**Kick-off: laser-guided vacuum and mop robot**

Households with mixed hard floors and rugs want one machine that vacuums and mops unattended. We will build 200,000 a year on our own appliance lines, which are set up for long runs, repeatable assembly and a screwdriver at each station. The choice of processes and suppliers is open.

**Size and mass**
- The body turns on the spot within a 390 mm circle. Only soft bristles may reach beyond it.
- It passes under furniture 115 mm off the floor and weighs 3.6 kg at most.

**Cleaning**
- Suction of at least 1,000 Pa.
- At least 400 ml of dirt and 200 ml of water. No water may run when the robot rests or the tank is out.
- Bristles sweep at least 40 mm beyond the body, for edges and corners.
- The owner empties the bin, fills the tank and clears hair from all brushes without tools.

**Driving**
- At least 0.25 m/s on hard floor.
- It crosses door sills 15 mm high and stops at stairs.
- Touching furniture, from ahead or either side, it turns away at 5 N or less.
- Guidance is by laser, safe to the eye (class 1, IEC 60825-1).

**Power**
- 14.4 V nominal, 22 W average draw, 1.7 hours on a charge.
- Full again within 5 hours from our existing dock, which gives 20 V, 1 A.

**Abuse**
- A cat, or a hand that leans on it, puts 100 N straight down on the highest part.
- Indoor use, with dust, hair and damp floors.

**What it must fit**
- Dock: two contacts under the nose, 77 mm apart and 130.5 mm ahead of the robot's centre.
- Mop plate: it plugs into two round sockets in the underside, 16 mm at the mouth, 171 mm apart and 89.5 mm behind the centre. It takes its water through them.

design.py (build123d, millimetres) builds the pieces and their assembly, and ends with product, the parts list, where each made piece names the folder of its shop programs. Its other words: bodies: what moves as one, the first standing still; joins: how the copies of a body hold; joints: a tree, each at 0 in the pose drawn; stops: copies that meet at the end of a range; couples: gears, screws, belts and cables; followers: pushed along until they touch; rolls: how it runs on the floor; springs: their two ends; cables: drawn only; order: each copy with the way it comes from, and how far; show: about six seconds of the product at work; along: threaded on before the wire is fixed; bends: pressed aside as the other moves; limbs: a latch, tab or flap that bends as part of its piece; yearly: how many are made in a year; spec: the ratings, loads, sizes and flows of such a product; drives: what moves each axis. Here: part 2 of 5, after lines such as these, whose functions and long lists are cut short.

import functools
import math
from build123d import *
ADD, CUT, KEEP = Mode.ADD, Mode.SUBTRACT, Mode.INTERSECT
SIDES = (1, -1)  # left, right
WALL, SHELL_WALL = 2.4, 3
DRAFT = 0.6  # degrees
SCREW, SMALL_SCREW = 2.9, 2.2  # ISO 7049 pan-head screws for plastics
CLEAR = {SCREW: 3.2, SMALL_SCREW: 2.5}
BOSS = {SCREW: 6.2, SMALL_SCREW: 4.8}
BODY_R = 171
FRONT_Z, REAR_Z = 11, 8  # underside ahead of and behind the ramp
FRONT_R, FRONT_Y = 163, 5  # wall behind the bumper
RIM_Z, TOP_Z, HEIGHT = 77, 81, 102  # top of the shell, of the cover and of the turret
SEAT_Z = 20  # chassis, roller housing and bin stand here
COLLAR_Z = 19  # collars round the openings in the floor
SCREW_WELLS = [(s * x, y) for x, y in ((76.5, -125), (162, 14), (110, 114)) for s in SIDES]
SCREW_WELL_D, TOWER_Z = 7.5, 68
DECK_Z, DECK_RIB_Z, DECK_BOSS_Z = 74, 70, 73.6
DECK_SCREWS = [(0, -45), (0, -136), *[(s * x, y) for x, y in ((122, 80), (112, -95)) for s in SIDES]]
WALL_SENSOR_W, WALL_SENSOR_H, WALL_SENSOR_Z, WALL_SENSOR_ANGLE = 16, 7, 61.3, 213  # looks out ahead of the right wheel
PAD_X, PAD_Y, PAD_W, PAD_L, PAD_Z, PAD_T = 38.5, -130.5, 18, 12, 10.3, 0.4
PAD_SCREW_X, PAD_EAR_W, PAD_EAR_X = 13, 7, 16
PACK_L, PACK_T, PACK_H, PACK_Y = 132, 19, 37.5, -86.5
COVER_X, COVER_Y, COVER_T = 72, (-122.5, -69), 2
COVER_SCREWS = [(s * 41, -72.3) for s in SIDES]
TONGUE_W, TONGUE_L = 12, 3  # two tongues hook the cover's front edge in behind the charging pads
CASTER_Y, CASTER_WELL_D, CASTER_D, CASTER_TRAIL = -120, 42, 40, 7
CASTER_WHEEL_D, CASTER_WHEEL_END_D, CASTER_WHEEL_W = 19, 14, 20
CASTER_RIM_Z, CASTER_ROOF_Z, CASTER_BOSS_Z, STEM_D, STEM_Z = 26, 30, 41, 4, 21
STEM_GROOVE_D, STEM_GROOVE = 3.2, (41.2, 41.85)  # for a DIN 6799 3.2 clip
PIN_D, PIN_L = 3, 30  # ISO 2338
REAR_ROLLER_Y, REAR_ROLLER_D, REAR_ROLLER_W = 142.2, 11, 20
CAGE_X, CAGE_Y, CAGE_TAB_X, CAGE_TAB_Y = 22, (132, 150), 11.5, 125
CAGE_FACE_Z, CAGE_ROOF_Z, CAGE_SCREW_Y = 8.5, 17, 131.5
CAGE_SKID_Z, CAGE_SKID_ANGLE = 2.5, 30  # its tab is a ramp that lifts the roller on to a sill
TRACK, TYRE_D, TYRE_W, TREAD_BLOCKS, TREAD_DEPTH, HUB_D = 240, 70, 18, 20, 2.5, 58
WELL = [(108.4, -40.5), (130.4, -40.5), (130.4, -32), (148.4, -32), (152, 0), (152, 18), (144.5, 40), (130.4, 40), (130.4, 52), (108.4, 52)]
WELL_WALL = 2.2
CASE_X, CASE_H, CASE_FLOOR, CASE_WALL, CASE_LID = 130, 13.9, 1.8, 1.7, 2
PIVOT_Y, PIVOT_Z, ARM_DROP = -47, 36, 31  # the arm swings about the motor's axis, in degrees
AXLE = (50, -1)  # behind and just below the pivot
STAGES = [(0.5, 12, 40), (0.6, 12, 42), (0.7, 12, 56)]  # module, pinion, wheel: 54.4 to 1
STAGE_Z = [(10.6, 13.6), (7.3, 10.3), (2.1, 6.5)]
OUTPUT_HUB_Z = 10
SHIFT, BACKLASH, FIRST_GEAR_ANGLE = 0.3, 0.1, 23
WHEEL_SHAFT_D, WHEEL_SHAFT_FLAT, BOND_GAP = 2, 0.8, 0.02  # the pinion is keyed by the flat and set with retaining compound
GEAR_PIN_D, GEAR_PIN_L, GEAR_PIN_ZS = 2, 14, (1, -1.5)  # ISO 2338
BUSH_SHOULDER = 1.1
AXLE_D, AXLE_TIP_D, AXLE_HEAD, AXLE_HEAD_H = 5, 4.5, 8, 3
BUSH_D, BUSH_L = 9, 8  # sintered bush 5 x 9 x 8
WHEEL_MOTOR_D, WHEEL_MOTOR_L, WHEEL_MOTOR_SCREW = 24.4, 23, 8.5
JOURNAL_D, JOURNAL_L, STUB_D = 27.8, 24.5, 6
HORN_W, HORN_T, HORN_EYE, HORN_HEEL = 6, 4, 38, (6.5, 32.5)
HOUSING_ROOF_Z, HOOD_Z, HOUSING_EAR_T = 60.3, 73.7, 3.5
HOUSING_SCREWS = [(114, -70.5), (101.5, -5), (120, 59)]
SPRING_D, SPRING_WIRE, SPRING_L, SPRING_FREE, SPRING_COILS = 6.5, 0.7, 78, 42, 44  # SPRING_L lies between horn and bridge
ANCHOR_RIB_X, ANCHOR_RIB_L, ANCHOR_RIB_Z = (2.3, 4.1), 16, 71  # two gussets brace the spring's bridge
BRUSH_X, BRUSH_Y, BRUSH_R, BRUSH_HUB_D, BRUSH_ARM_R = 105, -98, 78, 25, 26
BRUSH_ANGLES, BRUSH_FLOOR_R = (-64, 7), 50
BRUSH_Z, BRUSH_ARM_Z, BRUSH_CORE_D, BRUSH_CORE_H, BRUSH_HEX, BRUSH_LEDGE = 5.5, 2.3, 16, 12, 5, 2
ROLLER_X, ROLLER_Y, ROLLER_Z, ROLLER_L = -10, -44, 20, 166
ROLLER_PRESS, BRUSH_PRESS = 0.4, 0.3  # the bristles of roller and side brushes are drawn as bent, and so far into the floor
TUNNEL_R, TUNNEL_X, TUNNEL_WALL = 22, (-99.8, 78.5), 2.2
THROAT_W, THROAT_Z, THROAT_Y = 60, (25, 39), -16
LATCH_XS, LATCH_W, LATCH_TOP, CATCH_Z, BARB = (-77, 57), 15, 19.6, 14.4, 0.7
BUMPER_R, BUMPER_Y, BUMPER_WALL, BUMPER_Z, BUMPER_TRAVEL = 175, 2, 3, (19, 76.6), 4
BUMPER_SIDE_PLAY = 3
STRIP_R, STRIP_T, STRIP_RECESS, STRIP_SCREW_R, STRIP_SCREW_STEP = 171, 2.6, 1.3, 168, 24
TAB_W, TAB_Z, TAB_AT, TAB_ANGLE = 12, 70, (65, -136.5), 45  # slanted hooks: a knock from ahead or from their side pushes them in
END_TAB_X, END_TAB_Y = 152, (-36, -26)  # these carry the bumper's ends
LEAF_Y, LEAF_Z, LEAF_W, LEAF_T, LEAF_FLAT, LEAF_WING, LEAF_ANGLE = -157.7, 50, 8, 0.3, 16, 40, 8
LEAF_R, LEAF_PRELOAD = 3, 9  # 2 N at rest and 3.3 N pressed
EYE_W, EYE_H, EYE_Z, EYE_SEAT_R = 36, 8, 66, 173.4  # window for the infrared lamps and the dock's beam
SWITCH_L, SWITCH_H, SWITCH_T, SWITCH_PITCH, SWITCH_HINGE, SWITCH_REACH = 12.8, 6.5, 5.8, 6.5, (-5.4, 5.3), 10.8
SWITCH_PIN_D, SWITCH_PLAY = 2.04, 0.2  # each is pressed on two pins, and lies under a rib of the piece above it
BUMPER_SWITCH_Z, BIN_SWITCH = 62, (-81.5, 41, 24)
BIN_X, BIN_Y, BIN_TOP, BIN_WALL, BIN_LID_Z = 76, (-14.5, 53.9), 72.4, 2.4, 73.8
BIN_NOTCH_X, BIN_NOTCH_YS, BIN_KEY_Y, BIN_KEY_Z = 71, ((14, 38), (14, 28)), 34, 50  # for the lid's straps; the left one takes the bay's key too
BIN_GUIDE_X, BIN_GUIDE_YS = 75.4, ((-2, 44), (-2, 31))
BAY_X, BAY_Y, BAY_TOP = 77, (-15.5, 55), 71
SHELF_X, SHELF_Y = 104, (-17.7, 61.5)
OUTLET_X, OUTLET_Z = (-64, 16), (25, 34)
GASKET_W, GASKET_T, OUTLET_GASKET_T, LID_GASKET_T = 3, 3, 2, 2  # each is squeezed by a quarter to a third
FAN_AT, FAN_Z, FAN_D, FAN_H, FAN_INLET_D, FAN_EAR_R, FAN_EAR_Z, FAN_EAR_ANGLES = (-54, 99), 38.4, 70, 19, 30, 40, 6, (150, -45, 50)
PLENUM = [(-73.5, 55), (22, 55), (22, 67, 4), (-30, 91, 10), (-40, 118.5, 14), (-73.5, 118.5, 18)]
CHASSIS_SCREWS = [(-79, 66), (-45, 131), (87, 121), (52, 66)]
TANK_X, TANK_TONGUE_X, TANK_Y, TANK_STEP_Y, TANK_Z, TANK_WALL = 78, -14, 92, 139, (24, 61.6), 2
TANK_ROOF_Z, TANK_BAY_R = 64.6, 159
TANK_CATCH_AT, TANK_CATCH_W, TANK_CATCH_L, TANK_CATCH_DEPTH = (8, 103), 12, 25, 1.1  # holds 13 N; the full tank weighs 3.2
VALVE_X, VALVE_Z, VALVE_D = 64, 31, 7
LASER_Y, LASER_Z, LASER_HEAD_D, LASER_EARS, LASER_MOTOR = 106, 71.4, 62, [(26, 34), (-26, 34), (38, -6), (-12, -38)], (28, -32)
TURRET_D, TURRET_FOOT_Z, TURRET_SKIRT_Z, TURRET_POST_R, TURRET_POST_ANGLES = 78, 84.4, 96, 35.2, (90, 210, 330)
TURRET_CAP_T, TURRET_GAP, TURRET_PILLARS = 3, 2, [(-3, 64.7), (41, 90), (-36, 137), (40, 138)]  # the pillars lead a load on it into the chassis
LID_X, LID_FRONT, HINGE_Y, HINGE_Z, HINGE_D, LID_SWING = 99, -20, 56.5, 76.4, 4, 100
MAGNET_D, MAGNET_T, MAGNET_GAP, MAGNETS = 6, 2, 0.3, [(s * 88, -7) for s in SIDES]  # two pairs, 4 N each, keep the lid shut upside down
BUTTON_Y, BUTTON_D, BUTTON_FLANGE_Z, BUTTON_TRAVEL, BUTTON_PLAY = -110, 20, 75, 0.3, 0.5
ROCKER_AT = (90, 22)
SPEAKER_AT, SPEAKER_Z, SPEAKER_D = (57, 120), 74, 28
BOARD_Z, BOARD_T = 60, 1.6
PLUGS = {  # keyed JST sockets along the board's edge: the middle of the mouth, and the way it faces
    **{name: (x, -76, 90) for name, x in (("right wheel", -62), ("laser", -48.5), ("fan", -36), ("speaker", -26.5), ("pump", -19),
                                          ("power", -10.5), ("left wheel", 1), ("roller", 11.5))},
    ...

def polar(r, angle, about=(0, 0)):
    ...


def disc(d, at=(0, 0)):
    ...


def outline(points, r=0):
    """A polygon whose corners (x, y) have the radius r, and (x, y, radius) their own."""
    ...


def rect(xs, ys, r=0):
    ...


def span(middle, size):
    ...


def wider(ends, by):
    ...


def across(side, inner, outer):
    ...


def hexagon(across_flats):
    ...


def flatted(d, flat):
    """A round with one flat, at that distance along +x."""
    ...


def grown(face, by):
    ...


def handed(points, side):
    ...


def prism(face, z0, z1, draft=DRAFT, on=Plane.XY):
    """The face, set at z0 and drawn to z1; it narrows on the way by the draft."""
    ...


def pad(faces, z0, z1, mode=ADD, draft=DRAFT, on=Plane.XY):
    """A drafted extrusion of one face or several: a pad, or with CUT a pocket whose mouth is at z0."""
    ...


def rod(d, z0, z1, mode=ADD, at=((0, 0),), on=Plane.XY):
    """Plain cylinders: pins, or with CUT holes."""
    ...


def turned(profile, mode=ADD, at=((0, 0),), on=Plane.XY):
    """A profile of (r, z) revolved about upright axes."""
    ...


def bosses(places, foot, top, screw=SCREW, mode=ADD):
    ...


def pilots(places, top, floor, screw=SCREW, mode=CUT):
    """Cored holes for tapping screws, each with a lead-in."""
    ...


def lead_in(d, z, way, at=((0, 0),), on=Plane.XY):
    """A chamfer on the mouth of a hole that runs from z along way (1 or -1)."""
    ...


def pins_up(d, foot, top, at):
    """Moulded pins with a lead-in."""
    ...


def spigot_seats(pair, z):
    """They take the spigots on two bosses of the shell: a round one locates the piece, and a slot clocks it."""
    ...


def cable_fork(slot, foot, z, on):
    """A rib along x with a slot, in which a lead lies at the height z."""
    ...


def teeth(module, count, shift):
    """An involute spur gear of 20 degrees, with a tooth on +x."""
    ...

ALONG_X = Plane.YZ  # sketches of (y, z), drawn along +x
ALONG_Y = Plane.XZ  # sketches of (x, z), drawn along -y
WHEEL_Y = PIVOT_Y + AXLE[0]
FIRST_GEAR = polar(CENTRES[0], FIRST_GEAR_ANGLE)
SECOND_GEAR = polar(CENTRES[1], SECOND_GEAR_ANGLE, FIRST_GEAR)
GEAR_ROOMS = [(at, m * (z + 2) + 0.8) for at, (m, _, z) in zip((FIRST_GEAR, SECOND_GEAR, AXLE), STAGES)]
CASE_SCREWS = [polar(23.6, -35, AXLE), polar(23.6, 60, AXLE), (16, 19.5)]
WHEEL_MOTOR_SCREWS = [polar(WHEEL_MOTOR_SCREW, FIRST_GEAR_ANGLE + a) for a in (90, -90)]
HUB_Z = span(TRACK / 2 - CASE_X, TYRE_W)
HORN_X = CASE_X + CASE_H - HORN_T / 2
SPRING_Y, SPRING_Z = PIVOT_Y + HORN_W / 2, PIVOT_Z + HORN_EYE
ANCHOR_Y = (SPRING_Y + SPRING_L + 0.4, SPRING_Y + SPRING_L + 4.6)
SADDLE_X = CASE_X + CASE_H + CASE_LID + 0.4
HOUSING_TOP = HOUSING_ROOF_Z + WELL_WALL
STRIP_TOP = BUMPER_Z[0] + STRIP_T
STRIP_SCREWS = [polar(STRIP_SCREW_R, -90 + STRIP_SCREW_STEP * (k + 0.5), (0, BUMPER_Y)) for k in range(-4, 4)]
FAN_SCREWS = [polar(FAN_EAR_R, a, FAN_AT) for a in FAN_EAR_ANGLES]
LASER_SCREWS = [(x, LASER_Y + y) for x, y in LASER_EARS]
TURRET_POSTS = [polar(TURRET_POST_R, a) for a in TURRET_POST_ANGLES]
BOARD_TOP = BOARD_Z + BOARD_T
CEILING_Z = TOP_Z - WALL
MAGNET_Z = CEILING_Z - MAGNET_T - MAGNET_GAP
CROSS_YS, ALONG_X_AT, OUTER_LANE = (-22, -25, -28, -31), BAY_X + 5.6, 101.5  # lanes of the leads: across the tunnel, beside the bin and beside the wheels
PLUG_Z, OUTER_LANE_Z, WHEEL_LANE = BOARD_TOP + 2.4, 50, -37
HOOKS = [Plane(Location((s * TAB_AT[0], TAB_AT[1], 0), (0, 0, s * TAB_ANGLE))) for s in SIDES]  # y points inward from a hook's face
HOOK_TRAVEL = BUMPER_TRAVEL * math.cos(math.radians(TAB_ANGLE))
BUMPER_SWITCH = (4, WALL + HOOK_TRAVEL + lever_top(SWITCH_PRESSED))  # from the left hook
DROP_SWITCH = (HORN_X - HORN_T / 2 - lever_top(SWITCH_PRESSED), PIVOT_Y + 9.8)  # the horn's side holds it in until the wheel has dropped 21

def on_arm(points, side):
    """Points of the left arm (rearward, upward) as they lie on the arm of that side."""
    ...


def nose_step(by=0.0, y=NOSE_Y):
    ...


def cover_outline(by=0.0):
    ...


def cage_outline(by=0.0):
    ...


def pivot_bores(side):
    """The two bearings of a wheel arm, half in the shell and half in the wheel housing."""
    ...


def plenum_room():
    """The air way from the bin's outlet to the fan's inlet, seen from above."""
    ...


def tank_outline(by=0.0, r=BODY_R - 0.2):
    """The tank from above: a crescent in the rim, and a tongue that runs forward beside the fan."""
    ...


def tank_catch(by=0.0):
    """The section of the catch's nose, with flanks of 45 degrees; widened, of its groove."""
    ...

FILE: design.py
@functools.cache
def make_chassis():
    """Bin bay, plenum and tank bay in one moulding; it carries fan, laser, loudspeaker and lid."""
    plate, lean = SEAT_Z + WALL, (BAY_TOP - SEAT_Z) * math.tan(math.radians(DRAFT))
    roof = TANK_ROOF_Z + WALL
    with BuildPart() as chassis:
        foot, top = rect(span(0, 2 * (BAY_X + 2.2 - lean)), wider(BAY_Y, 2.2)), rect(span(0, 2 * (BAY_X + 2.2)), wider(BAY_Y, 2.2 - lean))
        loft([foot.moved(Pos(0, 0, SEAT_Z)), top.moved(Pos(0, 0, BAY_TOP))], ruled=True)
        pad([rect(across(s, BAY_X + 2.1, SHELF_X), SHELF_Y) for s in SIDES], BAY_TOP - 2, BAY_TOP)
        pad([rect(across(s, LID_X + 0.6, SHELF_X), span(HINGE_Y, 9)) for s in SIDES], BAY_TOP, CEILING_Z)  # bearings of the lid, and their braces
        pad([rect(across(s, LID_X + 0.6, SHELF_X - 2), (BAY_Y[0], HINGE_Y - 4)) for s in SIDES], BAY_TOP, CEILING_Z - 0.4)
        pad([rect(across(s, LID_X - 8, SHELF_X - 1), span(BAY_Y[0], 2)) for s in SIDES], BAY_TOP, CEILING_Z)  # lid and cover rest here
        plate_outline = [(-BAY_X, BAY_Y[1]), (60, BAY_Y[1]), (60, 72), (46, 78), (46, TANK_Y), (TANK_X, TANK_Y), (TANK_X, 114), (92, 114),
                         (92, 126), (TANK_X, 132), (TANK_X, TANK_STEP_Y),
                         (-TANK_X, TANK_STEP_Y), (-94, 124), (-94, 113), (-73, 108), (-73, 74), (-84, 72), (-84, 62), (-BAY_X, 62)]
        pad(outline(plate_outline), SEAT_Z, plate)
        pad(outline(PLENUM), SEAT_Z, OUTLET_Z[1] + WALL)
        pad(tank_outline(0.9 + WALL, TANK_BAY_R), SEAT_Z, roof)
        pad(disc(SPEAKER_D + 1, SPEAKER_AT), roof, SPEAKER_Z)
        bosses(FAN_SCREWS, SEAT_Z + 1, FAN_Z + FAN_EAR_Z)
        bosses(LASER_SCREWS[:3], roof - 1, LASER_Z, SMALL_SCREW)
        pad(disc(4.4, LASER_SCREWS[3]), LASER_Z, OUTLET_Z[1] + 1, draft=-DRAFT)
        pad([disc(3.6, p) for p in TURRET_PILLARS[1:]], CEILING_Z, SEAT_Z + 1, draft=-DRAFT)
        x, y = TURRET_PILLARS[0]
        pad(rect(span(x, 2.4), span(y, 4)), CEILING_Z, OUTLET_Z[1] + 1, draft=-DRAFT)
        pad(rect(span(x, 1.6), (BAY_Y[1] + 1, y)), BAY_TOP - 2, OUTLET_Z[1] + 1, draft=-DRAFT)
        pad(rect(span(0, 2 * BAY_X), BAY_Y, 1), BAY_TOP, SEAT_Z, CUT)
        guide = [(BIN_GUIDE_X, SEAT_Z), (BIN_GUIDE_X + 0.1, SEAT_Z + 8), (BAY_X, SEAT_Z + 20), (BAY_X, SEAT_Z)]
        for s, ys in zip(SIDES, BIN_GUIDE_YS):  # these ribs hold the bin against its switch
            for y in ys:
                pad(outline(handed(guide, s)), *span(-y, 1.6), draft=0, on=ALONG_Y)
        pad(rect((BIN_NOTCH_X + 1, BAY_X + 0.5), span(BIN_KEY_Y, 2)), BIN_KEY_Z, SEAT_Z, draft=-DRAFT)  # a bin that is turned round stops on this key
        pad(plenum_room(), SEAT_Z, OUTLET_Z[1], CUT)
        pad(tank_outline(0.9, 190), SEAT_Z, TANK_ROOF_Z, CUT)
        (x, y), root = TANK_CATCH_AT, TANK_CATCH_AT[1] + TANK_CATCH_L  # a finger of the roof clicks into the tank's lid
        pad([rect(across(s, TANK_CATCH_W / 2, TANK_CATCH_W / 2 + 1.5), (y - 4.5, root)).moved(Pos(x, 0, 0)) for s in SIDES],
            TANK_ROOF_Z, roof, CUT, 0)
        pad(rect(span(x, TANK_CATCH_W), (y - 4.5, y - 3)), TANK_ROOF_Z, roof, CUT, 0)
        pad(tank_catch(), *span(x, TANK_CATCH_W), draft=0, on=ALONG_X)
        pad([disc(MAGNET_D + 3, p) for p in MAGNETS], MAGNET_Z, BAY_TOP, draft=-DRAFT)
        rod(MAGNET_D + 0.1, MAGNET_Z - MAGNET_T, MAGNET_Z, CUT, MAGNETS)
        rod(MAGNET_D - 1.5, BAY_TOP, MAGNET_Z, CUT, MAGNETS)
        pad(disc(SPEAKER_D - 3, SPEAKER_AT), SPEAKER_Z, roof, CUT)
        pad(rect(span(SPEAKER_AT[0], 5), (SPEAKER_AT[1] - SPEAKER_D, SPEAKER_AT[1])), roof, SPEAKER_Z, CUT, -DRAFT)
        add(chassis_notches(), mode=CUT)
        rod(FAN_INLET_D, SEAT_Z, FAN_Z, CUT, [FAN_AT])
        for s in SIDES:
            pad(outline([(HINGE_Y + t * (HINGE_D / 2 + 0.15), z, r) for t, z,
                         r in ((-1, TOP_Z, 0), (-1, HINGE_Z - HINGE_D / 2, 2), (1, HINGE_Z - HINGE_D / 2, 2), (1, TOP_Z, 0))]), s * LID_X,
                         s * (SHELF_X + 1), CUT, 0, ALONG_X)
        pad(rect(span(ROCKER_AT[0], 8.5), span(ROCKER_AT[1], 13.5)), BAY_TOP - 3, BAY_TOP, CUT, 0)  # cut-out of the 15 x 10.5 rocker switch
        rod(CLEAR[SCREW], SEAT_Z, plate, CUT, CHASSIS_SCREWS)
        spigot_seats(CHASSIS_SCREWS[::3], SEAT_Z)
        pilots(FAN_SCREWS[::2], FAN_Z + FAN_EAR_Z, plate + 5)
        pilots(FAN_SCREWS[1:2], FAN_Z + FAN_EAR_Z, OUTLET_Z[1] + 1.8)
        pilots(LASER_SCREWS[:3], LASER_Z, TANK_ROOF_Z + 1.4, SMALL_SCREW)
        pilots(LASER_SCREWS[3:], LASER_Z, LASER_Z - 12, SMALL_SCREW)
        pad(disc(2.6, LASER_SCREWS[3]), OUTLET_Z[1], LASER_Z - 18, CUT)
    return chassis.part


def chassis_notches():
    """Openings at the foot of the chassis: throat, air outlet, bin switch and tank probe."""
    return [prism(rect(span(ROLLER_X, THROAT_W + 2 * GASKET_W + 2), (BAY_Y[0] - 2.2, BAY_Y[0] + 0.7)), SEAT_Z, THROAT_Z[1] + GASKET_W + 1, 0),
            prism(rect(OUTLET_X, (BAY_Y[1] - 0.7, BAY_Y[1] + 4)), SEAT_Z, OUTLET_Z[1], 0),
            prism(rect((-BAY_X - 4, -BAY_X + 0.7), span(BIN_SWITCH[1], SWITCH_L + 3)), SEAT_Z, BIN_SWITCH[2] + SWITCH_T + SWITCH_PLAY, 0),
            prism(rect(span(VALVE_X, 12), (TANK_Y - 3.4, TANK_Y + 1)), SEAT_Z, VALVE_Z + 6, 0)]


def make_battery_cover():
    with BuildPart() as cover:
        pad(cover_outline(), FRONT_Z, FRONT_Z + COVER_T)
        rod(CASTER_WELL_D, FRONT_Z, FRONT_Z + COVER_T, CUT, [(0, CASTER_Y)])
        pad([rect(span(s * (PACK_L / 2 + 1), 1.3), span(PACK_Y, PACK_T - 4)) for s in SIDES], FRONT_Z + COVER_T, FRONT_Z + COVER_T + 3)  # locate it in the bay
        y, toe = COVER_Y[0], CATCH_Z + 0.1
        tongue = [(y, FRONT_Z + 0.2), (y, toe), (y - TONGUE_L, toe), (y - TONGUE_L + 0.6, toe + 1.8), (y + 1.6, toe + 2), (y + 2.6, FRONT_Z + 0.2)]
        for s in SIDES:
            pad(outline(tongue), *span(s * PAD_X, TONGUE_W), draft=0, on=ALONG_X)
        rod(CLEAR[SMALL_SCREW], FRONT_Z, FRONT_Z + COVER_T, CUT, COVER_SCREWS)
    return cover.part


def deck_outline(by):
    """Follows the inside of the bottom shell's wall at that distance."""
    rear, front = BODY_R - SHELL_WALL - by, FRONT_R - SHELL_WALL - by
    x, step = math.sqrt(rear**2 - (12 + by) ** 2), (front, FRONT_Y)
    return Face(Wire([Edge.make_three_point_arc((x, 12 + by), (0, rear), (-x, 12 + by)), Edge.make_line((-x, 12 + by), (-step[0], step[1] + by)),
                      Edge.make_line((-step[0], step[1] + by), (-step[0], step[1])),
                      Edge.make_three_point_arc((-step[0], step[1]), (0, FRONT_Y - front), step), Edge.make_line(step, (step[0], step[1] + by)),
                      Edge.make_line((step[0], step[1] + by), (x, 12 + by))]))


@functools.cache
def make_top_shell():
    """The ribbed deck that closes the body and carries the cover."""
    x, rear = SHELF_X + 0.6, HINGE_Y + 7
    opening = outline([(-x, LID_FRONT - 0.4), (x, LID_FRONT - 0.4), (x, rear), (44, rear), (44, 100), (74, 100, 10), (74, 146, 22),
                       (-42, 146, 6), (-42, rear), (-x, rear)], 2)
    with BuildPart() as deck:
        pad(deck_outline(0.3), RIM_Z, TOWER_Z + 0.5)
        pad(deck_outline(2.3), TOWER_Z, DECK_Z, CUT)
        ends = [rect(across(s, END_TAB_X - 4, BODY_R), wider((END_TAB_Y[0], END_TAB_Y[1] + BUMPER_TRAVEL), 1)) for s in SIDES]
        pad([rect(span(0, 2 * TAB_AT[0] + 30), (-BODY_R, -120)), *ends], TOWER_Z, DECK_Z, CUT)  # the skirt leaves the bumper's tabs free
        gap = span(PLUGS["power"][0], 14)  # for the power switch's plug
        ribs = [rect(xs, span(y, 1.8)) for xs, y in ((span(0, 2 * SHELF_X), LID_FRONT - 4), ((-128, gap[0]), -72), ((gap[1], 128), -72))]
        ribs += [rect(span(s * x, 1.8), ys) for x, ys in ((28, (-140, -72)), (90, (-120, -72)), (100, (rear + 2, 126)))
                 for s in SIDES] + [rect(span(x, 1.8), (-72, LID_FRONT - 4)) for x in (-100, -40, 100)]
        pad(ribs, DECK_Z + 1, DECK_RIB_Z)
        for s, hook in zip(SIDES, HOOKS):  # these keep the switches on their pins; the first also stops the bumper's tab short of its switch
            pad(rect(span(s * BUMPER_SWITCH[0], 2.4), (WALL + HOOK_TRAVEL, BUMPER_SWITCH[1] + 1.2)), DECK_Z + 1,
                BUMPER_SWITCH_Z + SWITCH_T + SWITCH_PLAY, on=hook)
            pad(rect(span(s * DROP_SWITCH[0], 3), span(DROP_SWITCH[1], 2.4)), DECK_Z + 1, HOUSING_TOP + SWITCH_T + SWITCH_PLAY)
        bosses(SCREW_WELLS, DECK_Z + 1, TOWER_Z)
        pad([disc(9.4, p) for p in DECK_SCREWS], DECK_Z + 1, DECK_BOSS_Z - 2)
        pad([disc(5.4, p) for p in DECK_SCREWS], RIM_Z, DECK_BOSS_Z, CUT)
        windows = [rect(span(s * HORN_X, SPRING_D + 3), (PIVOT_Y - 6, SPRING_Y + SPRING_L + 7), 3) for s in SIDES]
        pad([opening, disc(BUTTON_D + 5, (0, BUTTON_Y)), *windows], RIM_Z, TOWER_Z, CUT, -DRAFT)
        rod(CLEAR[SMALL_SCREW], TOWER_Z, RIM_Z, CUT, DECK_SCREWS)
        pilots(SCREW_WELLS, TOWER_Z, RIM_Z - 1.2)
    return deck.part


@functools.cache
def make_top_cover():
    """With the hatch for the lid and the collar of the turret."""
    r, laser = BODY_R + 0.8, [(0, LASER_Y)]
    hatch_rear = HINGE_Y + (TOP_Z - HINGE_Z) * math.tan(math.radians(LID_SWING / 2))

    def plan(r):  # the front is set back by the bumper's travel
        return Face(Wire([Edge.make_three_point_arc((r, 0), (0, r), (-r, 0)), Edge.make_three_point_arc((-r, 0), (0, BUMPER_TRAVEL - r), (r, 0))]))

    with BuildPart() as room:
        pad(plan(r - 2.6), RIM_Z, CEILING_Z, draft=0)
        turned([(0, RIM_Z), (TURRET_D / 2 + 1.5, RIM_Z), (TURRET_D / 2 - 0.3, TURRET_FOOT_Z - WALL), (0, TURRET_FOOT_Z - WALL)], at=laser)
    with BuildPart() as cover:
        pad(plan(r), RIM_Z, TOP_Z, draft=0)
        fillet(cover.edges().group_by(Axis.Z)[-1], 2.5)
        turned([(0, TOP_Z - 1), (TURRET_D / 2 + 3, TOP_Z - 1), (TURRET_D / 2 + 1.6, TURRET_FOOT_Z, 1), (0, TURRET_FOOT_Z)], at=laser)
        add(room.part, mode=CUT)
        with BuildPart():  # apron over the tank
            turned([(BODY_R - 2, TANK_ROOF_Z), (BODY_R - 0.15, TANK_ROOF_Z), (BODY_R, CEILING_Z + 0.3), (BODY_R - 2.15, CEILING_Z + 0.3)])
            pad(rect(span(0, 2 * TANK_X + 1), (0, 200)), TOP_Z, TANK_Z[1], KEEP)
        with BuildPart():  # rib that stands on the front wall
            pad(disc(2 * FRONT_R + 1, (0, FRONT_Y)), CEILING_Z + 1, RIM_Z)
            pad(disc(2 * FRONT_R - 2.4, (0, FRONT_Y)), RIM_Z, TOP_Z, CUT)
            pad(rect(span(0, 400), (0, 200)), 0, TOP_Z, CUT, 0)
        pad([rect(span(x, 1.4), (-125, LID_FRONT - 5)) for x in (-45, 45)] + [rect(span(0, 240), span(LID_FRONT - 5, 1.4))], CEILING_Z + 1, RIM_Z)
        bosses(DECK_SCREWS, CEILING_Z + 1, DECK_BOSS_Z, SMALL_SCREW)
        pad(disc(BUTTON_D + 4, (0, BUTTON_Y)), CEILING_Z + 1, BUTTON_FLANGE_Z + BUTTON_PLAY)
        pad(disc(BUTTON_D + 0.8, (0, BUTTON_Y)), TOP_Z, BUTTON_FLANGE_Z, CUT, -DRAFT)
        pad(outline([(-LID_X - 0.4, LID_FRONT - 0.4, 6.4), (LID_X + 0.4, LID_FRONT - 0.4, 6.4), (LID_X + 0.4, hatch_rear),
                     (-LID_X - 0.4, hatch_rear)]), TOP_Z, RIM_Z, CUT, 0)
        rod(LASER_HEAD_D + 2, RIM_Z, HEIGHT, CUT, laser)
        rod(CLEAR[SCREW], TOP_Z, HEIGHT, CUT, [(x, LASER_Y + y) for x, y in TURRET_POSTS])
        rod(2, RIM_Z, TOP_Z, CUT, [SPEAKER_AT, *[polar(4.5 * ring, 60 * k / ring, SPEAKER_AT) for ring in (1, 2) for k in range(6 * ring)]])
        pilots(DECK_SCREWS, DECK_BOSS_Z, CEILING_Z, SMALL_SCREW)
    return cover.part


def make_lid():
    """Its origin lies on the hinge."""
    r, front = TOP_Z - HINGE_Z, LID_FRONT - HINGE_Y
    with BuildPart() as lid:
        rod(2 * r, -LID_X, LID_X, on=ALONG_X)
        pad(rect((-r, 0), (0, r)), -LID_X, LID_X, draft=0, on=ALONG_X)
        pad([rect((-r, r), (-r, 0)), rect((-r, 0), (0, r))], 3.5 - LID_X, LID_X - 3.5, CUT, 0, ALONG_X)
        pad(outline([(-LID_X, front, 6), (LID_X, front, 6), (LID_X, 0), (-LID_X, 0)]), r - WALL, r, draft=0)
        rod(HINGE_D, LID_X - 1, SHELF_X, on=ALONG_X)
        rod(HINGE_D, 1 - LID_X, -SHELF_X, on=ALONG_X)
        pad([rect(span(x, 1.4), (front + 9, -6)) for x in (-80, 80)], r - 1, 0)
        pad(rect(span(0, 2 * LID_X - 6), (0, 4.2)), 0, -1.3)  # these stiffen the hinge edge where it meets its stop
        pad([rect(across(s, BIN_X + 2, LID_X - 3), (0, 2.2)) for s in SIDES], -1, -3.8)
        magnets = [(x, y - HINGE_Y) for x, y in MAGNETS]
        rod(MAGNET_D + 2.6, r - WALL - MAGNET_T, r - WALL, at=magnets)
        rod(MAGNET_D + 0.1, r - WALL - MAGNET_T, r - WALL, CUT, magnets)
        pad(rect(span(0, 36), (front - 4, front + 3), 3), r - WALL, r, CUT, 0)  # for a finger nail
    return lid.part


def make_button():
    """Stands on the stem of the start switch; its flange keeps it in, clear of the cover."""
    foot = BOARD_TOP + 4.6
    with BuildPart() as button:
        pad(disc(BUTTON_D), BUTTON_FLANGE_Z, TOP_Z)
        fillet(button.edges().sort_by(Axis.Z)[-1], 0.8)
        pad(disc(BUTTON_D + 4), BUTTON_FLANGE_Z - 1.5, BUTTON_FLANGE_Z)
        pad(disc(BUTTON_D - 3.2), BUTTON_FLANGE_Z - 1.5, TOP_Z - 1.8, CUT)
        pad(disc(6), TOP_Z - 1, foot)
        rod(3.48, foot, foot + 2.4, CUT)
        pad(disc(2.4), foot, TOP_Z - 2, CUT)
    return button.part


def make_turret_guard():
    """A cap on three posts."""
    r, skirt, ceiling = TURRET_D / 2, TURRET_SKIRT_Z, HEIGHT - TURRET_CAP_T
    with BuildPart() as guard:
        turned([(0, HEIGHT), (r - 0.2, HEIGHT, 3), (r, skirt), (r - 2, skirt), (r - 2.2, ceiling, 1), (0, ceiling)])
        bosses(TURRET_POSTS, ceiling + 0.3, TURRET_FOOT_Z)
        pilots(TURRET_POSTS, TURRET_FOOT_Z, HEIGHT - WALL)
    return guard.part


# ---------------------------------------------------------------- bumper


def bumper_sector():
    half = [(200, -200), (200, 8), (143, -15)]
    return outline(half + handed(half, -1)[::-1])


def bumper_tabs():
    """Two at the nose, with the hooks, and one at each end."""
    return [*[rect(span(0, TAB_W), (-40, WALL)).moved(hook.location) for hook in HOOKS],
            *[rect(across(s, END_TAB_X, BUMPER_R), END_TAB_Y) for s in SIDES]]


def bumper_side_opening():
    """The wall sensor looks through it."""
    y = polar(BUMPER_R, WALL_SENSOR_ANGLE, (0, FRONT_Y))[1]
    return prism(rect(span(y, WALL_SENSOR_W + 2), span(WALL_SENSOR_Z + WALL_SENSOR_H / 2, WALL_SENSOR_H + 2), 2), -200, -130, 0.5, ALONG_X)


def bumper_eye():
    """An opening with a ledge for the window."""
    with BuildPart() as eye:
        pad(rect(span(0, EYE_W), span(EYE_Z, EYE_H), 3), FRONT_R + 4, 200, draft=0, on=ALONG_Y)
        rod(2 * EYE_SEAT_R, 0, TOP_Z, CUT, [(0, BUMPER_Y)])
        pad(rect(span(0, EYE_W - 3), span(EYE_Z, EYE_H - 3), 1.5), FRONT_R + 4, 200, draft=0, on=ALONG_Y)
    return eye.part

@functools.cache
def make_bumper():
    middle, inner = [(0, BUMPER_Y)], BUMPER_R - BUMPER_WALL
    with BuildPart() as bumper:
        turned([(inner + 0.1, BUMPER_Z[0]), (BUMPER_R - 0.6, BUMPER_Z[0]), (BUMPER_R, STRIP_TOP), (BUMPER_R - 0.55, BUMPER_Z[1], 1),
                (inner + 0.55, BUMPER_Z[1]), (inner, STRIP_TOP)], at=middle)
        pad(bumper_sector(), BUMPER_Z[0], TOP_Z, KEEP)
        bosses(STRIP_SCREWS, STRIP_TOP, STRIP_TOP + 7.5, SMALL_SCREW)
        for k in range(-4, 4):  # a web ties each boss to the wall
            pad(rect((STRIP_SCREW_R, inner + 1), span(0, 2.4)), STRIP_TOP, STRIP_TOP + 7,
                on=Plane(Location((0, BUMPER_Y, 0), (0, 0, -90 + STRIP_SCREW_STEP * (k + 0.5)))))
        for tab in bumper_tabs():  # the tabs lie in the shell's notches
            with BuildPart():
                turned([(inner - 0.1, STRIP_TOP), (inner + 1, STRIP_TOP), (inner + 1, TAB_Z + WALL), (100, TAB_Z + WALL), (100, TAB_Z),
                        (inner - 0.6, TAB_Z)], at=middle)
                pad(tab, 0, TOP_Z, KEEP, 0)
        for hook in HOOKS:
            pad(rect(span(0, TAB_W), (0, WALL)), TAB_Z, BUMPER_SWITCH_Z + 1, on=hook)
        add([bumper_eye(), bumper_side_opening()], mode=CUT)
        pilots(STRIP_SCREWS, STRIP_TOP, STRIP_TOP + 6.2, SMALL_SCREW)
    return bumper.part


def make_bumper_strip():
    with BuildPart() as strip:
        rod(2 * STRIP_R, BUMPER_Z[0], STRIP_TOP, at=[(0, BUMPER_Y)])
        rod(7.6, BUMPER_Z[0], STRIP_TOP, at=STRIP_SCREWS)
        pad(nose_step(BUMPER_SIDE_PLAY, BUMPER_Y + BUMPER_SIDE_PLAY), BUMPER_Z[0], STRIP_TOP, CUT, 0)
        rod(33, BUMPER_Z[0], STRIP_TOP, CUT, [(s * BRUSH_X, BRUSH_Y) for s in SIDES])  # relief beside the side brushes
        pad(bumper_sector(), 0, TOP_Z, KEEP, 0)
        rod(CLEAR[SMALL_SCREW], BUMPER_Z[0], STRIP_TOP, CUT, STRIP_SCREWS)
        rod(4.8, BUMPER_Z[0], BUMPER_Z[0] + STRIP_RECESS, CUT, STRIP_SCREWS)
    return strip.part


def make_bumper_window():
    """Clear to infrared. Its z points forward."""
    with BuildPart() as window:
        pad(rect(span(0, EYE_W - 0.2), span(0, EYE_H - 0.2), 2.9), -5, 1, draft=0)
        rod(2 * (BUMPER_R - 0.5), -EYE_H, EYE_H, KEEP, [(0, 0.5 - BUMPER_R)], ALONG_Y)
        rod(2 * EYE_SEAT_R, -EYE_H, EYE_H, CUT, [(0, 0.5 - BUMPER_R)], ALONG_Y)
        pad(rect(span(0, EYE_W - 3.3), span(0, EYE_H - 3.3), 1.4), -2.8, -0.9, draft=0)  # fills the opening behind the ledge
    return window.part


def strip_section(points, t, r):
    """The section of bent strip: points run along its underside, t is its thickness and r the inside radius."""
    ways = [(Vector(*b) - Vector(*a)).normalized() for a, b in zip(points, points[1:])]
    under, over = [], []
    for k, p in enumerate(points):
        a, b = ways[max(k - 1, 0)], ways[min(k, len(ways) - 1)]
        q, turn = Vector(*p) + Vector(-a.Y - b.Y, a.X + b.X) * (t / (1 + a.dot(b))), a.cross(b).Z
        radii = (0, 0) if abs(turn) < 1e-9 else (r + t, r) if turn > 0 else (r, r + t)
        under.append((*p, radii[0]))
        over.append((q.X, q.Y, radii[1]))
    return outline(under + over[::-1])


def make_bumper_spring():
    """A leaf with two wings; its z points forward."""
    tip = polar(LEAF_WING, LEAF_ANGLE, (LEAF_FLAT / 2, 0))
    with BuildPart() as spring:
        pad(strip_section([(-tip[0], tip[1]), (-LEAF_FLAT / 2, 0), (LEAF_FLAT / 2, 0), tip], LEAF_T, LEAF_R), *span(0, LEAF_W), draft=0, on=ALONG_Y)
        rod(CLEAR[SMALL_SCREW], -1, 1, CUT)
    return spring.part


def make_charging_pad():
    """A hat of strip: the crown shows through the floor, the ears are screwed down inside."""
    rise, half = COLLAR_Z - PAD_Z, PAD_W / 2
    with BuildPart() as contact:
        pad(strip_section([(-PAD_EAR_X, rise), (-half, rise), (-half, 0), (half, 0), (half, rise), (PAD_EAR_X, rise)], PAD_T, PAD_T),
            *span(0, PAD_L), draft=0, on=ALONG_Y)
        pad([rect(span(0, 40), across(s, PAD_EAR_W / 2, PAD_L)) for s in SIDES], rise / 2, rise + 1, CUT, 0)
        rod(CLEAR[SMALL_SCREW], rise - 1, rise + 1, CUT, [(s * PAD_SCREW_X, 0) for s in SIDES])
    return contact.part


# ---------------------------------------------------------------- drive wheels; an arm's z points outboard from the motor's face


def case_outlines(side):
    """The gear case follows its gears."""
    rooms = [(on_arm([at], side)[0], d + 2 * CASE_WALL) for at, d in GEAR_ROOMS]
    return [disc(JOURNAL_D + 0.3), *[disc(d, at) for at, d in rooms], *[disc(5, p) for p in on_arm(CASE_SCREWS, side)]]


def gear_case(side):
    pins, axle = on_arm([FIRST_GEAR, SECOND_GEAR], side), on_arm([AXLE], side)
    stop, w = HOUSING_ROOF_Z - PIVOT_Z, HORN_W / 2
    toe = polar(2.2, 90 + ARM_DROP, HORN_HEEL)  # the heel's flat meets the end of the housing's slot at full drop
    horn = [(-w, 10), (HORN_HEEL[0], 10), HORN_HEEL, toe, (w, toe[1]), (w, HORN_EYE + 3), (-w, HORN_EYE + 3)]
    with BuildPart() as case:
        pad(case_outlines(side), CASE_H, 0)
        pad([disc(2.4, p) for p in on_arm([polar(22.2, a, AXLE) for a in (-90, -150)], side)], CASE_H, 0)  # ribs across the case
        pad(outline(on_arm([(25, 18), (31, 18), (31, stop), (25, stop)], side)), CASE_H, 0)  # meets the housing's roof at ride height
        pad(outline(on_arm(horn, side)), CASE_H, CASE_H - HORN_T)  # horn for the spring and the drop switch
        pad(disc(JOURNAL_D), 0, -JOURNAL_L, draft=0.75)
        pad(disc(4.6, pins[1]), 0, GEAR_PIN_ZS[1] - 1.2)
        pad(disc(BUSH_D + 4, axle[0]), 0, CASE_FLOOR - BUSH_L - BUSH_SHOULDER)
        pad([disc(JOURNAL_D - 2 * CASE_WALL), *[disc(d, on_arm([at], side)[0]) for at, d in GEAR_ROOMS]], CASE_H, CASE_FLOOR, CUT)
        pad(disc(WHEEL_MOTOR_D + 0.1), 0, -JOURNAL_L, CUT, -DRAFT)
        pad(disc(5, pins[0]), STAGE_Z[1][0] - 0.2, 1, draft=-DRAFT)
        rod(6.1, 0, CASE_FLOOR, CUT)
        rod(2.2, 0, CASE_FLOOR, CUT, on_arm(WHEEL_MOTOR_SCREWS, side))
        for pin, z in zip(pins, GEAR_PIN_ZS):  # the pins are shut in between case and lid
            rod(GEAR_PIN_D + 0.05, z, CASE_H, CUT, [pin])
        lead_in(GEAR_PIN_D, STAGE_Z[1][0] - 0.2, -1, pins[:1])
        lead_in(GEAR_PIN_D, CASE_FLOOR, -1, pins[1:])
        rod(BUSH_D - 0.04, CASE_FLOOR - BUSH_L, CASE_FLOOR, CUT, axle)
        lead_in(BUSH_D, CASE_FLOOR, -1, axle)
        rod(AXLE_D + 1, -BUSH_L, 0, CUT, axle)
        rod(2, 0, CASE_H, CUT, on_arm([(0, HORN_EYE)], side))
        pilots(on_arm(CASE_SCREWS, side), CASE_H, CASE_FLOOR, SMALL_SCREW)
    return case.part


def gear_lid(side):
    pins, axle, top = on_arm([FIRST_GEAR, SECOND_GEAR], side), on_arm([AXLE], side), CASE_H + CASE_LID
    with BuildPart() as lid:
        pad(case_outlines(side), CASE_H, top)
        pad(disc(STUB_D), top, top + 3)  # outer pivot of the arm
        pad(disc(5, pins[1]), CASE_H, STAGE_Z[1][1] + 0.2)
        pad(disc(AXLE_TIP_D + 4, axle[0]), CASE_H, STAGE_Z[0][0] - 0.3)
        for (x, y), d, way in (((0, 0), JOURNAL_D - 2 * CASE_WALL, -1), (axle[0], GEAR_ROOMS[2][1], 1)):  # two lips lead it into the case
            pad(((disc(d - 0.15, (x, y)) - disc(d - 3.4, (x, y))) & rect(sorted((x + way * d / 4, x + way * d)), span(y, d))).face(),
                CASE_H, CASE_H - 5, draft=3)
        for pin, z, mouth in zip(pins, GEAR_PIN_ZS, (CASE_H, STAGE_Z[1][1] + 0.2)):
            rod(GEAR_PIN_D + 0.05, 0, z + GEAR_PIN_L + 0.1, CUT, [pin])
            lead_in(GEAR_PIN_D, mouth, 1, [pin])
        rod(AXLE_TIP_D + 0.2, 0, CASE_H + 0.9, CUT, axle)
        lead_in(AXLE_TIP_D + 0.2, STAGE_Z[0][0] - 0.3, 1, axle)
        pad(disc(3), CASE_H, top + 1.5, CUT)
        rod(CLEAR[SMALL_SCREW], CASE_H, top, CUT, on_arm(CASE_SCREWS, side))
    return lid.part


def wheel_housing(side):
    """Closes the wheel well, holds the arm in its saddles and carries spring and drop switch."""
    x0, front = WELL[0][0], PIVOT_Y - 17
    room = outline(handed([(x0, front), (SADDLE_X, front), (SADDLE_X, WELL[0][1]), *WELL[3:]], side))
    hood = rect(across(side, x0, WELL[1][0]), span(WHEEL_Y, 60))
    ears = handed(HOUSING_SCREWS, side)
    swing = math.radians(ARM_DROP)
    slot_end = PIVOT_Y + HORN_HEEL[0] * math.cos(swing) + HORN_HEEL[1] * math.sin(swing)
    toe, heel = ANCHOR_Y[0] - ANCHOR_RIB_L, sum(ANCHOR_Y) / 2
    with BuildPart() as housing:
        pad(grown(room, WELL_WALL), PIVOT_Z, HOUSING_TOP)
        pad(grown(hood, WELL_WALL), PIVOT_Z, HOOD_Z)
        pad([rect(span(x, 12), span(y - math.copysign(1, y), 12), 2) for x, y in ears[::2]], PIVOT_Z, PIVOT_Z + HOUSING_EAR_T)
        pad(rect(across(side, HOUSING_SCREWS[1][0] - 5, x0), span(HOUSING_SCREWS[1][1], 7), 2), PIVOT_Z, PIVOT_Z + HOUSING_EAR_T)
        for y in (-16, 49):  # hold the lead of the rear drop sensor
            pad(rect(across(side, OUTER_LANE + 2, x0), span(y, 1.6)), OUTER_LANE_Z, PIVOT_Z, draft=-DRAFT)
            cable_fork(2, PIVOT_Z, OUTER_LANE_Z, Plane((side * OUTER_LANE, y, 0)))
        pad(room, PIVOT_Z, HOUSING_ROOF_Z, CUT)
        pad(hood, PIVOT_Z, HOOD_Z - WELL_WALL, CUT)
        add(housing_corner(side), mode=CUT)
        pad(outline(handed([(157.5, PIVOT_Y + 2), (SADDLE_X - 15.5, PIVOT_Y - 27), (157.5, PIVOT_Y - 27)], side)), PIVOT_Z, TOP_Z, CUT, 0)
        add(pivot_bores(side), mode=CUT)
        pad(rect(span(side * HORN_X, HORN_T + 0.5), (PIVOT_Y - HORN_W / 2 - 0.4, slot_end)), HOUSING_ROOF_Z, HOUSING_TOP, CUT, 0)  # the horn stops at its end
        pad(rect(span(side * HORN_X, 8.8), ANCHOR_Y), HOUSING_TOP - 1, SPRING_Z + 1.2)
        for s in SIDES:
            with BuildPart():
                pad(rect(across(s, *ANCHOR_RIB_X), (toe, heel)), HOUSING_TOP - 1, ANCHOR_RIB_Z, on=Plane((side * HORN_X, 0, 0)))
                pad(outline([(toe, HOUSING_TOP - 0.5), (ANCHOR_Y[0], ANCHOR_RIB_Z + 0.5), (toe, ANCHOR_RIB_Z + 0.5)]), 0, side * BODY_R, CUT, 0, ALONG_X)
        add(spring_eye(side), mode=CUT)
        pins_up(SWITCH_PIN_D, HOUSING_TOP, HOUSING_TOP + 5, [(side * DROP_SWITCH[0], DROP_SWITCH[1] + t * SWITCH_PITCH / 2) for t in SIDES])
        rod(CLEAR[SCREW], PIVOT_Z, PIVOT_Z + HOUSING_EAR_T, CUT, ears)
        spigot_seats(ears[::2], PIVOT_Z)
    return housing.part


def spring_eye(side):
    """Leaves a bridge for the spring's rear hook."""
    return prism(rect(span(side * HORN_X, 4), wider(ANCHOR_Y, 0.4)), HOUSING_ROOF_Z, SPRING_Z - 1.2)


def housing_corner(side):
    """The front outer corner has no wall: the shell's own is close by."""
    return prism(rect(across(side, SADDLE_X - 12, 160), (PIVOT_Y - 27, PIVOT_Y - 7)), PIVOT_Z, HOUSING_ROOF_Z)


def make_left_gear_case():
    return gear_case(1)


def make_right_gear_case():
    return gear_case(-1)


def make_left_gear_lid():
    return gear_lid(1)


def make_right_gear_lid():
    return gear_lid(-1)


def make_left_wheel_housing():
    return wheel_housing(1)


def make_right_wheel_housing():
    return wheel_housing(-1)


def pinion_bore():
    return flatted(WHEEL_SHAFT_D + 2 * BOND_GAP, WHEEL_SHAFT_FLAT + BOND_GAP)


def make_motor_pinion():
    module, count, _ = STAGES[0]
    with BuildPart() as pinion:
        pad(teeth(module, count, SHIFT), *STAGE_Z[0], draft=0)
        pad(pinion_bore(), 0, CASE_H, CUT, 0)
    return pinion.part


def cluster_gear(stage):
    """The wheel of one stage with the pinion of the next."""
    (module, _, count), (next_module, next_count, _) = STAGES[stage : stage + 2]
    low, high = STAGE_Z[stage]
    with BuildPart() as gear:
        pad(teeth(module, count, -SHIFT), low, high, draft=0)
        pad(teeth(next_module, next_count, SHIFT), STAGE_Z[stage + 1][0], low, draft=0)
        turned([(2.8, high), (3, high - 1.2), (module * count / 2 - 2.6, high - 1.2), (module * count / 2 - 2.4, high)], CUT)
        rod(GEAR_PIN_D + 0.1, 0, CASE_H, CUT)
    return gear.part


def make_first_gear():
    return cluster_gear(0)


def make_second_gear():
    return cluster_gear(1)


def make_output_gear():
    module, _, count = STAGES[2]
    low, high = STAGE_Z[2]
    with BuildPart() as gear:
        pad(teeth(module, count, -SHIFT), low, high, draft=0)
        turned([(4, high), (4.2, low + 2.4), (module * count / 2 - 3.4, low + 2.4), (module * count / 2 - 3.2, high)], CUT)
        pad(disc(10), low + 1, OUTPUT_HUB_Z)
        rod(AXLE_TIP_D - 0.06, 0, CASE_H, CUT)
    return gear.part


def axle_shank():
    head, shoulder, tip = HUB_Z[0] + AXLE_HEAD_H, STAGE_Z[2][0], CASE_H + 0.5
    return [(0, head), (AXLE_D / 2, head), (AXLE_D / 2, shoulder - 0.5), (AXLE_TIP_D / 2, shoulder), (AXLE_TIP_D / 2, tip - 0.4),
            (AXLE_TIP_D / 2 - 0.4, tip), (0, tip)]


def make_axle():
    """Its hexagon head drives the hub; the gear sits on the knurled tip."""
    with BuildPart() as axle:
        turned(axle_shank())
        pad(hexagon(AXLE_HEAD), HUB_Z[0], HUB_Z[0] + AXLE_HEAD_H, draft=0)
    return axle.part


def make_wheel_hub():
    inner, outer = HUB_Z
    with BuildPart() as hub:
        pad(disc(HUB_D), outer, inner, draft=1)
        pad(disc(HUB_D - 4.4), outer, inner + WALL, CUT, 1)
        pad(disc(12.4), inner + 1, CASE_FLOOR - BUSH_L - BUSH_SHOULDER - 0.3, draft=1.5)
        for k in range(6):
            pad(rect((5, HUB_D / 2 - 1.5), span(0, 1.5)), inner + 1, inner + 9, on=Plane(Rot(0, 0, 60 * k)))
        for r in (9, 20):  # two rings in the face
            turned([(r - 1, inner), (r - 0.6, inner + 0.5), (r + 0.6, inner + 0.5), (r + 1, inner)], CUT)
        pad(hexagon(AXLE_HEAD), inner, inner + AXLE_HEAD_H, CUT, 0)
        rod(AXLE_D - 0.05, inner, outer, CUT)
        pad(disc(AXLE_D + 2.4), inner + AXLE_HEAD_H, inner + AXLE_HEAD_H + 0.8, CUT, 57)  # lead-in
    return hub.part


def make_tyre():
    inner, outer = HUB_Z
    middle, r = (inner + outer) / 2, TYRE_D / 2
    with BuildPart() as tyre:
        turned([(0, inner), (r - 0.2, inner, 0.8), (r, middle), (r - 0.2, outer, 0.8), (0, outer)])
        pad(disc(HUB_D), outer, inner, CUT, 1)
        for row, edge in enumerate(HUB_Z):  # two rows of grooves, half a pitch apart
            groove = outline([(r - TREAD_DEPTH, -1.5), (r + 1, -2.6), (r + 1, 2.6), (r - TREAD_DEPTH, 1.5)])
            pad([groove.rotate(Axis.Z, (k + row / 2) * 360 / TREAD_BLOCKS) for k in range(TREAD_BLOCKS)], edge, middle, CUT, 1)
    return tyre.part


def make_wheel_spring():
    """14 N at ride height, 10.5 N at the tyre. Its hooks reach on beyond this length, through the horn and round the housing's bridge."""
    with BuildPart() as spring:
        rod(SPRING_D, 0, SPRING_L)
        rod(SPRING_D - 2 * SPRING_WIRE, 0, SPRING_L, CUT)
    return spring.part


# ---------------------------------------------------------------- caster and rear roller


def pin_seats(y, z, mode=CUT):
    """A bed for a 3 mm pin, open below by a slot that is narrower than the pin."""
    rod(PIN_D, *span(0, PIN_L + 0.3), mode, [(y, z)], ALONG_X)
    pad(outline([(y - 1.27, z), (y - 1.27, z - 1), (y - 2.2, z - 5), (y + 2.2, z - 5), (y + 1.27, z - 1), (y + 1.27, z)]),
        *span(0, PIN_L + 0.3), mode, 0, ALONG_X)


def running_bore(half):
    """Runs on a 3 mm pin; it opens toward both ends."""
    for s in SIDES:
        pad(disc(PIN_D + 0.15), 0, s * half, CUT, -DRAFT)


def wheel_pocket(by=0.0):
    w, end, middle = CASTER_WHEEL_W / 2 + 0.4 + by, CASTER_WHEEL_END_D / 2 + 0.7 + by, CASTER_WHEEL_D / 2 + 0.7 + by
    half = [(w, -end), (w, end), (w / 3, middle), (-w / 3, middle)]
    return outline([(x, CASTER_TRAIL + y) for x, y in half + [(-x, -y) for x, y in half]])


def make_caster_fork():
    r, axle, top = CASTER_D / 2, CASTER_WHEEL_D / 2, CASTER_RIM_Z
    collar = lambda w: outline([(x * (17.4 - w), CASTER_TRAIL + y * (12.4 - w), 9.5 - w) for x, y in ((1, -1), (1, 1), (-1, 1), (-1, -1))])

    def dome(w):
        with BuildPart() as body:
            turned([(0, 5 + w), (r - 0.3 - w, 5 + w, 18 - w), (r - w, top + w), (0, top + w)])
            pad(collar(w), top + w, axle - 2.5 + w, draft=1)
            turned([(0, 0), (r - 0.4 - w, 0), (r - 0.02 - w, top), (r - 0.02 - w, top + 5), (0, top + 5)], KEEP)
        return body.part

    with BuildPart() as room:
        add(dome(1.8))
        pad(wheel_pocket(1.6), 0, STEM_Z + 2, CUT)
        pad(rect(span(0, CASTER_D + 4), span(CASTER_TRAIL, 6.4)), 1, axle + 3.2, CUT)
    with BuildPart() as fork:
        add(dome(0))
        add(room.part, mode=CUT)
        pad(disc(9), STEM_Z + 1, CASTER_ROOF_Z)
        pad(wheel_pocket(), 0, STEM_Z, CUT)
        rod(STEM_D - 0.06, STEM_Z, CASTER_ROOF_Z, CUT)
        pin_seats(CASTER_TRAIL, axle)
    return fork.part


def make_caster_wheel():
    r, end, half = CASTER_WHEEL_D / 2, CASTER_WHEEL_END_D / 2, CASTER_WHEEL_W / 2
    with BuildPart() as wheel:
        with BuildSketch(Plane.XZ):
            with BuildLine():
                ThreePointArc((end, -half), (r, 0), (end, half))
                Polyline((end, half), (0, half), (0, -half), (end, -half))
            make_face()
        revolve(axis=Axis.Z)
        for s in SIDES:
            turned([(3.2, s * half), (3.5, s), (5.6, s), (5.8, s * half)], CUT)
        running_bore(half)
    return wheel.part


def stem_profile():
    r, tip = STEM_D / 2, CASTER_BOSS_Z + 3
    return [(0, STEM_Z - 1.2), (2.8, STEM_Z - 1.2), (2.8, STEM_Z), (r, STEM_Z), (r, tip - 0.4), (r - 0.4, tip), (0, tip)]


def make_caster_stem():
    with BuildPart() as stem:
        turned(stem_profile())
        pad(disc(STEM_D + 2) - disc(STEM_GROOVE_D), *STEM_GROOVE, CUT, 0)
    return stem.part


def make_rear_cage():
    axle, face, front = REAR_ROLLER_D / 2, CAGE_FACE_Z, CAGE_TAB_Y + 0.6

    def skid(w):
        slope = math.tan(math.radians(CAGE_SKID_ANGLE))
        ramp = [(front, face + w * 1.15), (front + (face - CAGE_SKID_Z) / slope, CAGE_SKID_Z + w * 1.15), (REAR_ROLLER_Y, CAGE_SKID_Z + w * 1.15),
                (REAR_ROLLER_Y, CAGE_ROOF_Z), (front, CAGE_ROOF_Z)]
        plan = rect(span(0, 2 * (CAGE_TAB_X - 0.6 - w)), (front + w, REAR_ROLLER_Y - axle - w), 1)
        return prism(plan, face + 1.1 * w, 0, 2) & prism(outline(ramp), -CAGE_X, CAGE_X, 0, ALONG_X)

    with BuildPart() as cage:
        pad(cage_outline(-0.4), face, CAGE_ROOF_Z)
        pad(cage_outline(-1.8), CAGE_ROOF_Z, face + 1.8, CUT)
        pad(rect(span(0, 36), (CAGE_Y[0] + 1, REAR_ROLLER_Y - 1), 3), face, face - 2, draft=3)
        add(skid(0))
        with BuildPart(mode=CUT):  # the ramp is hollow on both sides of the screw
            add(skid(1.8))
            pad(rect(span(0, BOSS[SCREW] + 0.6), (front, REAR_ROLLER_Y)), CAGE_ROOF_Z, 0, CUT, -DRAFT)
        bosses([(0, CAGE_SCREW_Y)], face + 1, CAGE_ROOF_Z)
        pad(rect(span(0, PIN_L + 3.6), span(REAR_ROLLER_Y, 6.4), 1), face, axle - 2.2, draft=2)
        pad(rect(span(0, REAR_ROLLER_W + 0.8), span(REAR_ROLLER_Y, REAR_ROLLER_D + 0.8)), face + 1.8, 0, CUT, -DRAFT)
        pin_seats(REAR_ROLLER_Y, axle)
        pilots([(0, CAGE_SCREW_Y)], CAGE_ROOF_Z, face + 0.5)
    return cage.part


def make_rear_roller():
    r, half = REAR_ROLLER_D / 2, REAR_ROLLER_W / 2
    with BuildPart() as roller:
        turned([(0, -half), (r - 0.3, -half, 1), (r, 0), (r - 0.3, half, 1), (0, half)])
        running_bore(half)
    return roller.part


# ---------------------------------------------------------------- side brushes; z = 0 is the hub's underside


def make_brush_core():
    with BuildPart() as core:
        pad(disc(BRUSH_CORE_D - 2), 0, 2)
        pad([disc(4, polar(BRUSH_CORE_D / 2 - 2, 30 + 60 * k)) for k in range(6)], 0, 2)  # lobes that key it in the hub
        pad(disc(9.4), 1, BRUSH_CORE_H)
        rod(BRUSH_HEX + 1.8, 0, BRUSH_LEDGE, CUT)  # the shaft's split tip clicks behind this ledge
        pad(hexagon(BRUSH_HEX + 0.1), BRUSH_LEDGE, BRUSH_CORE_H, CUT, -0.8)
    return core.part


def make_brush_tuft():
    """A tuft of nylon bristles that fans out and sags to the floor."""
    def section(x, z, w, t):
        top = [(w * (k / 8 - 0.5), t / 2 * (1 if k % 2 else 0.6)) for k in range(9)]
        return outline([(y, z + h) for y, h in top] + [(y, z - h) for y, h in top[::-1]]).moved(ALONG_X.offset(x).location)

    with BuildPart() as tuft:
        pad(rect(span(0, 3), span(BRUSH_ARM_Z, 2)), BRUSH_ARM_R - 9, BRUSH_ARM_R + 1, draft=0, on=ALONG_X)
        loft([section(BRUSH_ARM_R + 1, BRUSH_ARM_Z, 2.9, 1.9), section(BRUSH_FLOOR_R, 0.9 - BRUSH_Z, 6.5, 1.8),
              section(BRUSH_R, 0.9 - BRUSH_PRESS - BRUSH_Z, 11, 1.8)], ruled=True)
    return tuft.part


def brush_inserts():
    return [make_brush_core(), *[make_brush_tuft().rotate(Axis.Z, 120 * k) for k in range(3)]]


def make_brush_hub():
    r, inserts = BRUSH_HUB_D / 2, brush_inserts()
    arm = outline([(8, -4), (BRUSH_ARM_R - 8, -2.9), (BRUSH_ARM_R, -2.5), (BRUSH_ARM_R, 2.5), (BRUSH_ARM_R - 8, 2.9), (8, 4)])
    arms = [arm.rotate(Axis.Z, 120 * k) for k in range(3)]
    with BuildPart() as hub:
        turned([(0, 0), (r - 0.8, 0), (r, BRUSH_ARM_Z), (r - 0.5, 6, 2), (6.5, BRUSH_CORE_H - 2), (0, BRUSH_CORE_H - 2)])
        for z in (0.3, 2 * BRUSH_ARM_Z - 0.3):
            pad(arms, BRUSH_ARM_Z, z, draft=8)
        add(inserts, mode=CUT)
        rod(8, 0, BRUSH_CORE_H, CUT)
    return hub.part


# ---------------------------------------------------------------- main roller


def tunnel(w, mode):
    """The roller's tunnel from its axis upward, with ends that lean in."""
    with BuildPart() as body:
        rod(2 * (TUNNEL_R + w), *wider(TUNNEL_X, 5), at=[(ROLLER_Y, ROLLER_Z)], on=ALONG_X)
        pad(rect(wider(TUNNEL_X, w), span(ROLLER_Y, 80)), SEAT_Z, BOARD_Z, KEEP)
    add(body.part, mode=mode)
